We sell fasteners for home sewing, and customers now set them with a hammer. We want our own hand pliers that make the hole and then, with other tools fitted, close the fastener.

1. Volume: 100,000 a year.
2. Piercing: holes of 3 mm and 4 mm, which suit our fastener shanks, in folded denim or leather up to 2 mm thick. Both sizes must come with the pliers.
3. Setting: the same pliers must later take setting tools for eyelets of 4 to 8 mm and snaps up to 20 mm. We will have those tools drawn to suit your pliers. Users change tools by hand, with nothing else needed.
4. Force: a squeeze of 250 N at the handle ends must give at least 800 N at the tools and leave no permanent bend.
5. Access: a hole centre at least 15 mm in from the cloth edge, and at least 15 mm between the open piercing tools, to pass over thick hems.
6. Alignment: the tools must meet within 0.3 mm, even when the jaws are pushed sideways.
7. Return: one hand holds the cloth, so the jaws must open by themselves in any position. This may add no more than 5 N to the squeeze at the handle ends.
8. Fingers: at least 15 mm between the grips when closed.
9. Size: no more than 220 mm long when closed, and no more than 250 g with the piercing tools fitted.
10. Surroundings: dry rooms, but damp hands. Surfaces that are held in use must not rust.

We are a maker of small hand tools and household hardware. We have machining, moulding, presswork, welding and assembly in house, and regular suppliers for castings, forgings, wire goods, heat treatment, surface finishing and standard fasteners.

# The design

**What the squeeze asks of the levers**

800 N from 250 N needs a ratio of 3.2 at the handle ends. People also squeeze nearer the middle of the grip, so I want more than that. Against it stand the reach into the cloth, which lengthens the jaw, and the 220 mm limit.

I put the tool axis 33.5 mm above the pivot and the grip end 152 mm below it. The ratio is 152 / 33.5 = 4.5, so 250 N gives about 1,140 N. At mid-grip, 102 mm from the pivot, the same squeeze gives about 760 N. The pivot carries both forces, 1,140 + 250 = 1,390 N.

A compound linkage could reach 8:1. For the 15 mm opening its handle ends would have to close by 8 × 15 = 120 mm, against 68 mm here, and it needs more pivots. One pivot gives enough force.

**Two channels that cross**

Flat steel bars are the obvious levers. A bar 12 mm deep and 3.5 mm thick is strong enough: its section modulus is about 84 mm³, much the same as that of my handle channel, and it weighs no more. But it has no face wide enough for a tool, and a plain lap joint lets the jaws twist. A forging would need a widened jaw and a machined joint.

I fold each lever from 1.5 mm sheet into a channel 16 mm wide. Its closed side is the flat jaw face at the top and the round back under the palm at the bottom. Between them a window leaves two cheeks, so that the levers can cross. The jaw is open behind, where a finger can push a long stem out.

One lever must pass inside the other. If it were narrower along its whole length, it would be 12.8 mm wide, and with the same 3 mm corners its jaw would have a flat of 6.8 mm, no wider than the tool hole. Instead the outer lever's cheeks step outward at the joint by 1.6 mm, one sheet plus 0.1 mm of play. Both jaws and both handles then stay alike and share their inserts and grips.

**Steel for the neck**

Where the handle enters the grip, the moment is 250 N × 101 mm = 25 N·m, or about 300 MPa in the channel. The stepped neck of the outer lever is worse, as the load also bends the cheeks sideways. I estimate about 850 MPa there, still to be tested. Soft C45 would yield. Hardened to about 48 HRC, it yields near 1,300 MPa.

At this volume press tools suit the levers. The strip is blanked soft, with the window slot already in it, then folded. The outer lever's cheeks are joggled, the holes are pierced after forming, and the pivot holes are reamed in line. Hardening and nickel plating follow, then a bake, as plating can make steel this hard brittle. The process asks for one thickness throughout and no undercuts.

**A pivot that cannot be riveted tight**

The rivet is cold headed from C10C and nickel plated. Its 4.9 mm shank runs in 5 mm holes. At the rear outer cheek it steps down to 3.9 mm, so the spun tail clamps that cheek against a shoulder and leaves the inner lever free. Each side carries 695 N; on the 3.9 mm section that is 58 MPa.

**Opening by itself**

A torsion spring of 1.5 mm wire sits round the rivet, with one leg inside the back of each handle. It gives about 5.2 N·mm per degree. Wound 30° when open and 70° when closed, it takes 1.0 to 2.4 N at the grip ends. Even open, its 157 N·mm exceeds the weight of one lever, roughly 0.9 N at 60 mm or 54 N·mm. The levers stop against each other after 40° of travel.

**Tools that push in**

A clamp screw would get only two turns of M4 thread in 1.5 mm sheet, and would need a screwdriver. A bare hole in the sheet has no spring to hold a stem. So each jaw gets a moulded acetal insert that snaps into a 6.8 mm hole. Its two fingers grip a 5 mm stem, and its closed collar takes the load: 1,140 N on 36 mm² is 32 MPa, about half of what acetal bears. The 10 mm flat on the jaw carries the whole collar.

**A cone and two dies**

A sharp punch on a flat anvil needs a soft pad, which wears. I use a blunt cone that pushes the cloth into the mouth of a hollow die and centres itself there.

The 3 mm and 4 mm mouths each have a die of their own, with a 5 mm stem behind the flange and a 7 mm working tube in front. A single die with a 5 mm tube on each side, either of them the stem, would save a piece. But its wall at the 4 mm mouth would be only 0.5 mm, and the cone wedges the mouth outward: friction left out, its flank turns 1,140 N into 2,280 N. By the formula for a tube loaded at its end, that means roughly 1,800 MPa across a 0.5 mm wall, and roughly 300 MPa across the 1.5 mm wall of the 7 mm tube. This tube is also wider than the 6.8 mm jaw hole, so nobody can plug it in as a stem. The stem's own wall is 0.5 mm, but the cone never reaches it.

The pliers are drawn with the 3 mm die fitted; the 4 mm die lies loose in the box. The cone enters the larger mouth 1 mm further, so that tube is 1 mm longer and the jaws close alike. They are then parallel, 13.2 mm apart. Behind the 3 mm mouth the bore widens to 4 mm after 2 mm, so those discs fall out at the back. The 4 mm bore runs straight through, as a wider one would thin the stem, and each disc pushes the earlier ones on.

All three tools are turned from O1 bar, hardened, ground on their stems and oiled. The dies' rims are ground too.

**Grips**

The grips are TPE sleeves, 101 mm long and 19 mm wide, moulded 0.4 mm a side smaller than the steel. They are pushed on warm, and saw teeth on the handle rims catch in their bores. Twenty grooves cross the back and run out in the flanks, along the pull of the mould halves.

**Bought work**

Nothing comes from a catalogue. The spring goes to a wire supplier, the rivet to a cold-heading shop, and hardening and plating go outside.

**Order of assembly**

Pass the inner lever through the window of the outer one, put in the spring, push the rivet through and spin its tail. Oil the joint. Push on the warm grips, snap in the inserts, then fit the cone and the 3 mm die. The 4 mm die goes into the box.

**Check against the brief**

1. Volume: not shown. The processes suit 100,000 a year, but machine time for 300,000 turned and ground tools must be worked out.
2. Piercing: both sizes come with the pliers, each as a die of its own. Neither die is released before its overload test. Clean cuts in denim and leather are to be tested.
3. Setting: tools change by hand. There is 11.2 mm between the closed tool seats and about 20 mm from the tool axis to the throat. To be tested once the setting tools exist.
4. Force: met, about 1,140 N against 800 N. No permanent bend is to be tested at the neck.
5. Access: met, about 20 mm of reach, and about 20 mm between the tools with the longer tube working. Both needs are 15 mm.
6. Alignment: not shown, and to be tested. The side play alone allows about 0.2 mm of the 0.3 mm, and the play of the pivot, the play of the tools in their inserts and the hole tolerances add to it. The sum must be worked out before release. The cone then centres itself, but setting tools may not.
7. Return: met, at most 2.4 N of the 5 N allowed.
8. Fingers: met, 22.6 mm at the grip mouths, the closest place, where 15 mm is asked.
9. Size: length met, 194 mm of 220 mm. Mass is estimated at about 190 g of 250 g, to be weighed.
10. Rust: levers and rivet are plated; to be tested. The cone and dies are only oiled and will rust if put away damp. Damp fingers hold them at each change, so the buyer must be asked whether they need plating.

**What I accept, and what must be tested**

- The open grips span about 100 mm near their mouths and 160 mm near their ends. A small hand starts high and slides down for the final squeeze. Whether it can span 100 mm stays open; if not, the levers must open less.
- There is no latch, so the pliers lie open in a drawer, about 160 mm wide.
- A two-handed squeeze of 500 N may yield a spot in the outer lever's neck.
- The cone wedges the mouth of each die outward, and a hard rim that bursts throws splinters at the user. Both dies must pass an overload test before release.
- The 4 mm discs get no wider bore behind their mouth. If they jam, the user pushes them out with a pin. If trials show this, the stem and insert must be widened.
- The inside bend radii at the jaw corners and cheek steps equal the sheet thickness, which is tight for C45. The first pressings need a check for cracks.
- The grip's back is almost 7 mm thick and cools slowly.
- The acetal fingers will relax and hold the tools less firmly with time. Their hold after long storage must be worked out, and a steel spring added if it is too weak.

design.py (build123d, millimetres) builds the pieces and their assembly, and ends with product, the parts list, where each made piece names the folder of its shop programs. Its other words: bodies: what moves as one, the first standing still; joins: how the copies of a body hold; joints: a tree, each at 0 in the pose drawn; flexible: thin and springy; stops: copies that meet at the end of a range; springs: their two ends; order: each copy with the way it comes from, and how far; show: about six seconds of the product at work; stands: false if it is held, hung or bolted down; set: formed after fitting; yearly: how many are made in a year; spec: the ratings, loads, sizes and flows of such a product.

FILE: design.py
"""Eyelet and snap fastener pliers of pressed sheet steel, with the piercing tools fitted."""
from functools import cache
from math import atan, cos, degrees, radians, sin, tan

from build123d import *


# Piercing tools; each stands on the back of its flange, working end toward +Z
FLANGE_D, FLANGE_T, TOOL_EDGE, TOOL_ROOT = 10, 1.4, 0.2, 0.5
STEM_D, TUBE_D, TUBE_L, BORE_D = 5, 7, 5, 3  # the die's working tube is too thick to be plugged into the jaw as a stem
RIM_LAND, RIM_BEVEL = 0.4, 0.3  # the cutting rim of the die
BORE_L, DRILL_POINT = 2, 140  # behind this length the bore widens, and the cut discs drop out through the jaw
WIDE_D = 4  # the mouth of the second die, and the bore through the stems of both
DIE_LEAD = 0.2  # small, as the wall of a die's stem is thin
CONE_D, CONE_TIP_D, CONE_H = 6.4, 2, 4.4
CONE_SEAT, WIDE_SEAT = (CONE_H * (CONE_D - d) / (CONE_D - CONE_TIP_D) for d in (BORE_D, WIDE_D))
WIDE_L = TUBE_L + CONE_SEAT - WIDE_SEAT  # so the jaws close alike on both dies
STEM_L, STEM_LEAD = 7.5, 0.4  # the stems end where a fingertip reaches them

# Jaw insert
COLLAR_T = 1
JAW_HOLE_D, INSERT_L, SLOT_W = 6.8, 4.6, 3  # slots part the shank into two springy fingers
GUIDE_D, BORE_LEAD = 5.05, 0.4
LIP_D, LIP_Z, LIP_RAMP = 4.7, -3.2, 1.2  # the fingers are moulded closer than the stem that they grip
BEAD_H, FINGER_PLAY = 0.2, 0.1  # the bead is ramped both ways, and the fingers have room to spread in the jaw hole

# Levers, drawn closed: rivet on the Y axis, jaw up, closed side of the channel toward +X; points are (x, z)
OPEN = 20  # degrees that each lever stands open
SHEET, HALF = 1.5, 8  # thickness and half width of the channel
SIDE_PLAY = 0.1  # between the cheeks, each side
OUTER_HALF = HALF + SIDE_PLAY + SHEET
TOOL_Z, JAW_R = 33.5, HALF - FLANGE_D / 2  # the flat of the jaw carries the whole collar of the insert
NOSE_Z = TOOL_Z + HALF
FACE_X = -(COLLAR_T + FLANGE_T + (TUBE_L + CONE_SEAT) / 2)  # the jaw faces are parallel when the cone seats
CREST = [(FACE_X, NOSE_Z + 5), (FACE_X, 20), (9.5, 15), (18.8, -20)]  # closed side, from jaw to neck
THROAT_R, HUMP_R, BACK_R = 6, 8, 7
NECK = [(18.8, -23.5, 35, 5), (20.8, -31, 24, 6.5), (22.8, -38.5, 14, BACK_R), (24, -45.5, 7, BACK_R)]  # x, z, lean, corner radius
MOUTH_X, MOUTH_Z, HANDLE_LEAN, HANDLE_DEPTH = 24.5, -51.5, 3, 12  # where the handle enters the grip
HANDLE_L, TAPER, RIM_TAPER = 96, tan(radians(0.6)), tan(radians(1.3))  # the handle narrows inside the grip
TIP_L, TIP_RISE = 12, 2.3  # its rims rise toward the tip, which carries the end of the grip
BARBS, BARB_H, BARB_L = (60, 75), 0.3, 4  # saw teeth on the handle's rims, which catch in notches of the grip's bore
RIM = [(-13.2, NOSE_Z + 1), (-14, 35.5), (-16.2, 25), (-16.9, 14), (-14.7, 1.7), (-7.7, -11.5), (-0.2, -22.5), (7.4, -36)]
THROAT = [(-5.5, 24), (-4.6, 18), (-1.2, 13.8), (3.7, 10.4), (7.6, 3.2), (10.8, -5.5), (13.5, -12.5), (15.6, -17), (20, -22)]
FOLD_LEAN, WINDOW_HALF = 24, HALF - SHEET - 0.1  # the window between jaw face and back, seen the way the channel is folded
WINDOW = [(25, 2.5, 4), (20, WINDOW_HALF, 9), (-23.3, WINDOW_HALF, 6), (-27, 2.7, 6)]  # from the rivet, half width, corner radius
STEP_ANGLE, STEP_R = 45, SHEET  # steps in the outer cheeks: their run from X, and their inside radius
JAW_STEP, NECK_STEP, STEP_FOOT = 13.4, -21.5, 1  # their distances from the rivet, and the flat beside them
FORM_DEPTH, FORM_OPEN_SIDE = 23, [(2, -42), (-30, -5), (-30, CREST[0][1])]  # the forming tools reach past the rims

# Rivet
HEAD_D, HEAD_H, HEAD_LAND = 9, 2.8, 0.4
PIVOT_D, TAIL_HOLE_D, PIVOT_PLAY = 5, 4, 0.1  # reamed holes
RIVET_D, TAIL_D = PIVOT_D - PIVOT_PLAY, TAIL_HOLE_D - PIVOT_PLAY  # the shoulder between them keeps the joint free
TAIL_HEAD_D, TAIL_HEAD_H, TAIL_LEAD, SHOULDER_LEAD = 7, 1.8, 0.5, 0.15

# Torsion spring
WIRE_D, COIL_R, COIL_PITCH, COIL_TURNS = 1.5, 4.5, 1.6, 5
LEG_L, LEG_ANGLE, PRELOAD = 34, 42.8, 30  # free, the legs spread PRELOAD degrees wider
WRAP = 360 * COIL_TURNS + 180 - 2 * LEG_ANGLE

# Grip; rows are (distance from the mouth, belly, back, half width), measured from the back of the handle
GRIP_L, GRIP_HALF, GRIP_EDGE = 101, 9.5, 1
GRIP_MOUTH = (0, -13.3, 4.5, GRIP_HALF)
GRIP_RUN = [(8, -13, 6.4, GRIP_HALF), (77, -11.8, 4.2, GRIP_HALF)]
GRIP_TAIL = [(86, -11.4, 3.9, 9.4), (93, -9.9, 3.5, 9), (97.5, -7.8, 2.8, 8), (100, -5.4, 1.6, 5.8), (GRIP_L, -3.6, -0.1, 3.2)]
GRIP_FIT, END_PLAY = 0.4, 0.5  # the soft sleeve is stretched this much a side, and its bore ends just past the steel
GROOVES, GROOVE_FIRST, GROOVE_PITCH = 20, 11.5, 4
GROOVE_DEPTH, ROOT_R, RIB_R, RIB_FLANK = 1.45, 0.4, 1.5, 27
GROOVE_SHOULDER, GROOVE_END, GROOVE_R = (-2.6, 7.9), (-9, 10.1), 4  # the root of a groove, from its crest round to the flank
FIELD_AT, FIELD_W, FIELD_L, FIELD_DEPTH = (-6.4, -20), 6, 18, 0.3  # sunk field in one flank
SPOT_AT, SPOT_D, SPOT_DEPTH = (-6.4, -6), 4.5, 0.15  # round spot above it

PIVOT_Z = 134.4


def across(x, z, lean):
    """A plane across the lever through a point of its back; its X points out of the back."""
    c, s = cos(radians(lean)), sin(radians(lean))
    return Plane((x, 0, z), x_dir=(c, 0, s), z_dir=(-s, 0, c))


HANDLE = across(MOUTH_X, MOUTH_Z, HANDLE_LEAN).location
SEAT = Pos(FACE_X, 0, TOOL_Z) * Rot(0, 90, 0)
FOLD, STEPS = (Plane((0, 0, 0), x_dir=p.z_dir, z_dir=p.x_dir) for p in (across(0, 0, FOLD_LEAN), across(0, 0, STEP_ANGLE)))


def channel_section(belly, back, half, corner, flare=0):
    wide = half + (back - belly) * flare
    with BuildSketch() as section:
        Polygon((back, -half), (back, half), (belly, wide), (belly, -wide), align=None)
        fillet(section.vertices().group_by(Axis.X)[-1], corner)
    return section.face()


def handle_section(along, inset, belly):
    fall = inset + along * TAPER
    return Pos(0, 0, -along) * channel_section(belly, -fall, HALF - fall, BACK_R - fall, flare=1.5 * TAPER)


def cheek_steps(inset):
    """The section of the joint where the outer cheeks stand out, seen along their steps."""
    half, rise, shift = HALF - inset, SHEET + SIDE_PLAY, inset * tan(radians(22.5))
    jaw, neck, hollow, proud = JAW_STEP - shift, NECK_STEP + shift, STEP_R + inset, STEP_R + SHEET - inset
    start, end = JAW_STEP + STEP_FOOT, NECK_STEP - STEP_FOOT
    with BuildSketch(STEPS) as steps:
        with BuildLine():
            FilletPolyline((start, 0), (start, half), (jaw, half), (jaw - rise, half + rise), (neck + rise, half + rise),
                           (neck, half), (end, half), (end, 0), radius=[0, hollow, proud, proud, hollow, 0])
            mirror(about=Plane.XZ)
        make_face()
    return steps.sketch


@cache
def lever_form(inset, stepped):
    """The solid that the channel's outside (inset 0) or inside (inset SHEET) wraps."""
    half = HALF - inset
    with BuildSketch(Plane.XZ) as side:
        Polygon(*CREST, *FORM_OPEN_SIDE, align=None)
        for corner, radius in ((CREST[1], THROAT_R), (CREST[2], HUMP_R)):
            fillet(side.vertices().sort_by_distance((*corner, 0))[0], radius)
        offset(amount=-inset, kind=Kind.INTERSECTION)
    with BuildPart() as form:
        # jaw and joint, with a round nose
        extrude(side.sketch, half, both=True)
        with BuildSketch(Plane.YZ):
            with Locations((0, NOSE_Z - inset)):
                SlotOverall(150, 2 * half, rotation=90, align=(Align.MAX, Align.CENTER))
        extrude(amount=50, both=True, mode=Mode.INTERSECT)
        split(bisect_by=Plane(STEPS.x_dir * (NECK_STEP - STEP_FOOT), z_dir=STEPS.x_dir))
        closed = form.faces().filter_by(lambda f: f.normal_at().X > 0.1 and f.normal_at().Z > -0.1)
        fillet([e for e in closed.edges() if abs(e.center().Y) > 1 or e.center().Z > TOOL_Z], JAW_R - inset)
        # neck and handle, with a round back
        joint = form.faces().sort_by(Axis((0, 0, 0), STEPS.x_dir))[0]
        neck = [across(x, z, lean) * channel_section(-FORM_DEPTH, -inset, half, r - inset) for x, z, lean, r in NECK]
        mouth, end = (HANDLE * handle_section(s, inset, -FORM_DEPTH) for s in (0, HANDLE_L + 5))
        loft([joint, *neck, mouth])
        loft([mouth, end])
        if stepped:
            add(extrude(cheek_steps(inset), 40, both=True, mode=Mode.PRIVATE) & extrude(side.sketch, 20, both=True, mode=Mode.PRIVATE))
    return form.part


def on_handle(x, along):
    point = (HANDLE * Pos(x, 0, -along)).position
    return point.X, point.Z


def handle_rim():
    """(along, x) of the handle's rim, with its barbs and its rising tip."""
    barbs = [corner for s in BARBS for corner in ((s - BARB_H, 0), (s, BARB_H), (s + BARB_L, 0))]
    return [(s, s * RIM_TAPER - HANDLE_DEPTH - proud) for s, proud in ((0, 0), *barbs, (HANDLE_L - TIP_L, 0), (HANDLE_L, -TIP_RISE))]


def lever_outline():
    """The lever seen along the rivet: the rim of its open side, and the throat, where the window leaves only the cheeks."""
    rim = [on_handle(x, s) for s, x in handle_rim()]
    with BuildSketch(Plane.XZ) as outline:
        with BuildLine():
            Spline(*RIM, rim[0])
            Polyline(*rim, on_handle(5, HANDLE_L), (30, THROAT[-1][1]), THROAT[-1])
            Spline(*THROAT)
            Polyline(THROAT[0], (THROAT[0][0], RIM[0][1]), RIM[0])
        make_face()
    return outline.sketch


def window():
    """The slot in the closed side: oval toward the jaw, round toward the handle."""
    corners = WINDOW + [(along, -half, r) for along, half, r in WINDOW[::-1]]
    with BuildSketch(FOLD) as slot:
        with BuildLine():
            FilletPolyline(*[c[:2] for c in corners], radius=[c[2] for c in corners], close=True)
        make_face()
    return slot.sketch


def lever(stepped, back_hole):
    with BuildPart() as part:
        add(lever_form(0, stepped))
        add(lever_form(SHEET, stepped), mode=Mode.SUBTRACT)
        extrude(lever_outline(), 20, both=True, mode=Mode.INTERSECT)
        extrude(window(), 20, both=True, mode=Mode.SUBTRACT)
        with Locations(SEAT):
            Hole(JAW_HOLE_D / 2, 10)
        for side, d in ((1, PIVOT_D), (-1, back_hole)):
            with BuildSketch(Plane.XZ):
                Circle(d / 2)
            extrude(amount=side * OUTER_HALF, mode=Mode.SUBTRACT)
    return part.part


def make_outer_lever():
    return lever(True, TAIL_HOLE_D)


def make_inner_lever():
    return lever(False, PIVOT_D)


def grip_section(along, belly, back, half):
    """Flat flanks, a crowned back with round shoulders, and a slightly crowned belly."""
    depth = back - belly
    shoulder, heel = back - 0.17 * depth, belly + 0.03 * depth
    with BuildSketch(Plane.XY.offset(-along)) as section:
        with BuildLine():
            ThreePointArc((shoulder, -half), (back, 0), (shoulder, half))
            Line((shoulder, half), (heel, half))
            ThreePointArc((heel, half), (belly, 0), (heel, -half))
            Line((heel, -half), (shoulder, -half))
        make_face()
        fillet(section.vertices().group_by(Axis.X)[-1], 0.25 * depth)
        fillet(section.vertices().group_by(Axis.X)[0], 0.12 * depth)
    return section.sketch.face()


def grip_grooves():
    """The room between the ribs: vees that cross the back and run out in the flanks."""
    (s0, _, back0, _), (s1, _, back1, _) = GRIP_RUN
    fall = (back0 - back1) / (s1 - s0)
    root = -ROOT_R * (1 / sin(radians(RIB_FLANK)) - 1)
    crest = root + GROOVE_PITCH / 2 / tan(radians(RIB_FLANK))
    zigzag = [(root if k % 2 else crest, (1 - k) * GROOVE_PITCH / 2) for k in range(2 * GROOVES + 1)]
    with BuildPart() as grooves:
        with BuildLine() as path:
            RadiusArc((0, 0), GROOVE_SHOULDER, -Vector(GROOVE_SHOULDER).length ** 2 / (-2 * GROOVE_SHOULDER[0]))
            Line(GROOVE_SHOULDER, GROOVE_END)
            fillet(path.vertices().sort_by(Axis.X)[1], GROOVE_R)
        with BuildSketch(Plane.XZ):
            with BuildLine():
                FilletPolyline(*zigzag, radius=[ROOT_R, RIB_R] * (GROOVES - 1) + [ROOT_R])
                Line(zigzag[0], zigzag[-1])
            make_face()
        sweep(path=path.wire())
        mirror(about=Plane.XZ)
    deepest = back0 - fall * (GROOVE_FIRST - s0) - GROOVE_DEPTH
    return Pos(deepest, 0, -GROOVE_FIRST) * Rot(0, degrees(atan(fall)), 0) * grooves.part


@cache
def grip_body():
    run = [[a + (b - a) * k / 6 for a, b in zip(*GRIP_RUN)] for k in range(7)]
    with BuildPart() as body:
        loft([grip_section(*row) for row in (GRIP_MOUTH, run[0])])
        fillet(body.faces().sort_by(Axis.Z)[-1].edges(), GRIP_EDGE)
        loft([grip_section(*row) for row in run + GRIP_TAIL])
        add(grip_grooves(), mode=Mode.SUBTRACT)
        with BuildSketch(Plane.XZ.offset(GRIP_HALF - FIELD_DEPTH)):
            with Locations(FIELD_AT):
                RectangleRounded(FIELD_W, FIELD_L, 1.5)
        extrude(amount=1, taper=-30, mode=Mode.SUBTRACT)
        with BuildSketch(Plane.XZ.offset(GRIP_HALF - SPOT_DEPTH)):
            with Locations(SPOT_AT):
                Circle(SPOT_D / 2)
        extrude(amount=1, mode=Mode.SUBTRACT)
    return body.part


def grip_bore():
    rim = handle_rim()
    with BuildPart() as bore:
        loft([handle_section(s, GRIP_FIT, x + GRIP_FIT) for s, x in (*rim[:-1], (HANDLE_L + END_PLAY, rim[-1][1]))], ruled=True)
    return bore.part


def make_grip():
    with BuildPart() as grip:
        add(grip_body())
        add(grip_bore(), mode=Mode.SUBTRACT)
    return grip.part


def insert_bore():
    """(radius, z) from the lip up to the collar."""
    r = GUIDE_D / 2
    return [(LIP_D / 2, -INSERT_L), (LIP_D / 2, LIP_Z), (r, LIP_Z + LIP_RAMP), (r, COLLAR_T - BORE_LEAD), (r + BORE_LEAD, COLLAR_T)]


def make_insert():
    """A closed collar that carries the tool's flange, and two fingers that snap behind the jaw face and grip the stem."""
    r = JAW_HOLE_D / 2
    with BuildPart() as insert:
        with BuildSketch(Plane.XZ):
            Polygon(*insert_bore(), (FLANGE_D / 2, COLLAR_T), (FLANGE_D / 2, 0), (r, 0), (r - FINGER_PLAY, -SHEET),
                    (r + BEAD_H, LIP_Z), (r - 0.1, -INSERT_L), align=None)
        revolve(axis=Axis.Z)
        with BuildSketch(Plane.XZ):
            SlotOverall(2 * INSERT_L, SLOT_W, rotation=90, align=(Align.MAX, Align.CENTER))
        extrude(amount=JAW_HOLE_D, both=True, mode=Mode.SUBTRACT)
    return insert.part


def tool(stem_end, working_end):
    """A piercing tool: a stem and a flange between its two ends, which are given as (radius, z)."""
    stem, r, e = STEM_D / 2, FLANGE_D / 2, TOOL_EDGE
    with BuildPart() as part:
        with BuildSketch(Plane.XZ) as profile:
            Polygon(*stem_end, (stem, 0), (r - e, 0), (r, e), (r, FLANGE_T - e), (r - e, FLANGE_T), *working_end, align=None)
            roots = ((stem, 0, 0), (TUBE_D / 2, FLANGE_T, 0))
            fillet([v for v in profile.vertices() if any(v.distance_to(root) < 0.01 for root in roots)], TOOL_ROOT)
        revolve(axis=Axis.Z)
    return part.part


def cone_tip():
    """(radius, z) of the flank and of the broken edge that leads the tip into the die."""
    top, tip = FLANGE_T + CONE_H, CONE_TIP_D / 2
    return [(CONE_D / 2, FLANGE_T), (tip + TOOL_EDGE * (CONE_D / 2 - tip) / CONE_H, top - TOOL_EDGE), (tip - TOOL_EDGE, top)]


def make_cone():
    r = STEM_D / 2
    return tool([(0, -STEM_L), (r - STEM_LEAD, -STEM_L), (r, STEM_LEAD - STEM_L)], [*cone_tip(), (0, FLANGE_T + CONE_H)])


def hollow_die(bore_d, tube_l):
    """A die with one mouth, whose discs leave through the stem."""
    stem, r, bore, wide, top = STEM_D / 2, TUBE_D / 2, bore_d / 2, WIDE_D / 2, FLANGE_T + tube_l
    relief = top - BORE_L
    widening = [(bore, relief), (wide, relief - (wide - bore) / tan(radians(DRILL_POINT / 2)))] if bore < wide else []
    return tool([(wide, -STEM_L), (stem - DIE_LEAD, -STEM_L), (stem, DIE_LEAD - STEM_L)],
                [(r, FLANGE_T), (r, top - RIM_BEVEL), (bore + RIM_LAND, top), (bore, top), *widening])


def make_hollow_die():
    return hollow_die(BORE_D, TUBE_L)


def wide_die():
    """The second die, which lies loose in the box and fits in place of the first."""
    return hollow_die(WIDE_D, WIDE_L)


def rivet_shank():
    """(radius, z) from under the head, over the shoulder, to the root of the tail."""
    r, shoulder = RIVET_D / 2, SHEET - 2 * OUTER_HALF
    return [(r, 0), (r, shoulder + 2 * SHOULDER_LEAD), (r - SHOULDER_LEAD, shoulder), (TAIL_D / 2, shoulder)]


def rivet_tail(length):
    """(radius, z) of the pointed tail as headed, which stands length proud of the back cheek."""
    tip = -2 * OUTER_HALF - length
    return [(TAIL_D / 2, tip + 2 * TAIL_LEAD), (TAIL_D / 2 - TAIL_LEAD, tip), (0, tip)]


def rivet(tail_l=0):
    """The rivet with its second head spun, or as headed, with a tail of that length."""
    back = -2 * OUTER_HALF
    with BuildPart() as part:
        with BuildSketch(Plane.XZ):
            with BuildLine():
                TangentArc((0, HEAD_H), (HEAD_D / 2, HEAD_LAND), tangent=(1, 0))
                shank = Polyline((HEAD_D / 2, HEAD_LAND), (HEAD_D / 2, 0), *rivet_shank())
                if tail_l:
                    Polyline(shank @ 1, *rivet_tail(tail_l), (0, HEAD_H))
                else:
                    Polyline(shank @ 1, (TAIL_D / 2, back), (TAIL_HEAD_D / 2, back))
                    TangentArc((0, back - TAIL_HEAD_H), (TAIL_HEAD_D / 2, back), tangent=(1, 0))
                    Line((0, back - TAIL_HEAD_H), (0, HEAD_H))
            make_face()
        revolve(axis=Axis.Z)
    return part.part


def make_rivet():
    return rivet()


def spring_path():
    height = COIL_PITCH * WRAP / 360
    coil = Pos(0, 0, -height / 2) * Rot(0, 0, LEG_ANGLE) * Helix(COIL_PITCH, height, COIL_R)
    first, last = (Vector((coil % end).X, (coil % end).Y).normalized() * LEG_L for end in (0, 1))
    return Wire([Line(coil @ 0 - first, coil @ 0), coil, Line(coil @ 1, coil @ 1 + last)])


def make_spring():
    path = spring_path()
    with BuildPart() as spring:
        with BuildSketch(Plane(path @ 0, z_dir=path % 0)):
            Circle(WIRE_D / 2)
        sweep(path=path, transition=Transition.TRANSFORMED)
    return spring.part


PIVOT = Pos(0, 0, PIVOT_Z)
PIN = PIVOT * Rot(90, 0, 0)
OUTER = PIVOT * Rot(0, -OPEN, 0)
INNER = PIVOT * Rot(0, 0, 180) * Rot(0, -OPEN, 0)
TOOL = SEAT * Pos(0, 0, COLLAR_T)

if __name__ == "__main__":
    grip, insert = make_grip(), make_insert()
    assembly = Compound(children=[
        OUTER * make_outer_lever(),  # Outer lever-1
        INNER * make_inner_lever(),  # Inner lever-1
        PIN * Pos(0, 0, OUTER_HALF) * make_rivet(),  # Rivet-1
        PIN * make_spring(),  # Spring-1
        OUTER * HANDLE * grip,  # Grip-1
        INNER * HANDLE * grip,  # Grip-2
        OUTER * SEAT * insert,  # Insert-1
        INNER * SEAT * insert,  # Insert-2
        OUTER * TOOL * make_cone(),  # Cone-1
        INNER * TOOL * make_hollow_die(),  # Hollow die-1
    ])


def way(place, sense=1):
    return place.z_axis.direction * sense


LEG_TIPS = [(PIN * Pos(spring_path() @ end)).position for end in (0, 1)]

product = {
    "name": "Eyelet and snap fastener pliers",
    "yearly": 100000,
    "pieces": {
        "Outer lever": {"folder": "outer_lever", "material": "steel C45", "finish": "nickel"},
        "Inner lever": {"folder": "inner_lever", "material": "steel C45", "finish": "nickel"},
        "Rivet": {"folder": "rivet", "material": "cold-heading steel C10C", "finish": "nickel", "set": True},
        "Spring": {"folder": "spring", "material": "spring steel", "finish": "steel", "flexible": True},
        "Grip": {"folder": "grip", "material": "TPE", "finish": "#302e58 plastic"},
        "Insert": {"folder": "insert", "material": "acetal (POM)", "finish": "white plastic", "flexible": True},  # its fingers are springs
        "Cone": {"folder": "cone", "material": "tool steel O1", "finish": "steel"},
        "Hollow die": {"folder": "hollow_die", "material": "tool steel O1", "finish": "steel"},
    },
    "bodies": {
        "outer": ["Outer lever-1", "Rivet-1", "Grip-1", "Insert-1", "Cone-1"],
        "inner": ["Inner lever-1", "Grip-2", "Insert-2", "Hollow die-1"],
    },
    "joins": [
        ["Rivet-1", "Outer lever-1", "stake"],
        ["Grip-1", "Outer lever-1", "press"], ["Grip-2", "Inner lever-1", "press"],  # stretched on, and caught by the barbs
        ["Insert-1", "Outer lever-1", "snap"], ["Insert-2", "Inner lever-1", "snap"],
        ["Cone-1", "Insert-1", "clamp"], ["Hollow die-1", "Insert-2", "clamp"],
    ],
    "joints": [{"name": "squeeze", "type": "hinge", "on": "outer", "moves": "inner", "at": PIVOT.position, "axis": [0, -1, 0], "range": [0, 2 * OPEN]}],
    "stops": [
        {"joint": "squeeze", "at": 0, "between": ["Inner lever-1", "Outer lever-1"]},
        {"joint": "squeeze", "at": 2 * OPEN, "between": ["Hollow die-1", "Cone-1"]},
    ],
    "springs": [{"copy": "Spring-1", "from": ["outer", LEG_TIPS[0]], "to": ["inner", LEG_TIPS[1]]}],
    "order": [
        {"put": ["Outer lever-1"]},
        {"put": ["Inner lever-1"], "from": way(OUTER * STEPS.location, -1), "travel": 70},
        {"put": ["Spring-1"], "from": [0, 0, -1], "travel": 50},
        {"put": ["Rivet-1"], "from": way(PIN), "travel": 25},
        {"put": ["Grip-1"], "from": way(OUTER * HANDLE, -1), "travel": HANDLE_L + 5},
        {"put": ["Grip-2"], "from": way(INNER * HANDLE, -1), "travel": HANDLE_L + 5},
        {"put": ["Insert-1"], "from": way(OUTER * SEAT), "travel": INSERT_L + 1},
        {"put": ["Insert-2"], "from": way(INNER * SEAT), "travel": INSERT_L + 1},
        {"put": ["Cone-1"], "from": way(OUTER * SEAT), "travel": STEM_L + 1},
        {"put": ["Hollow die-1"], "from": way(INNER * SEAT), "travel": STEM_L + 1},
    ],
    "show": [{"move": {"squeeze": angle}, "seconds": 1.5} for angle in (2 * OPEN, 0, 2 * OPEN, 0)],
    "stands": False,
    "spec": {"loads": [{"joint": "squeeze", "newtons": 250}]},
}
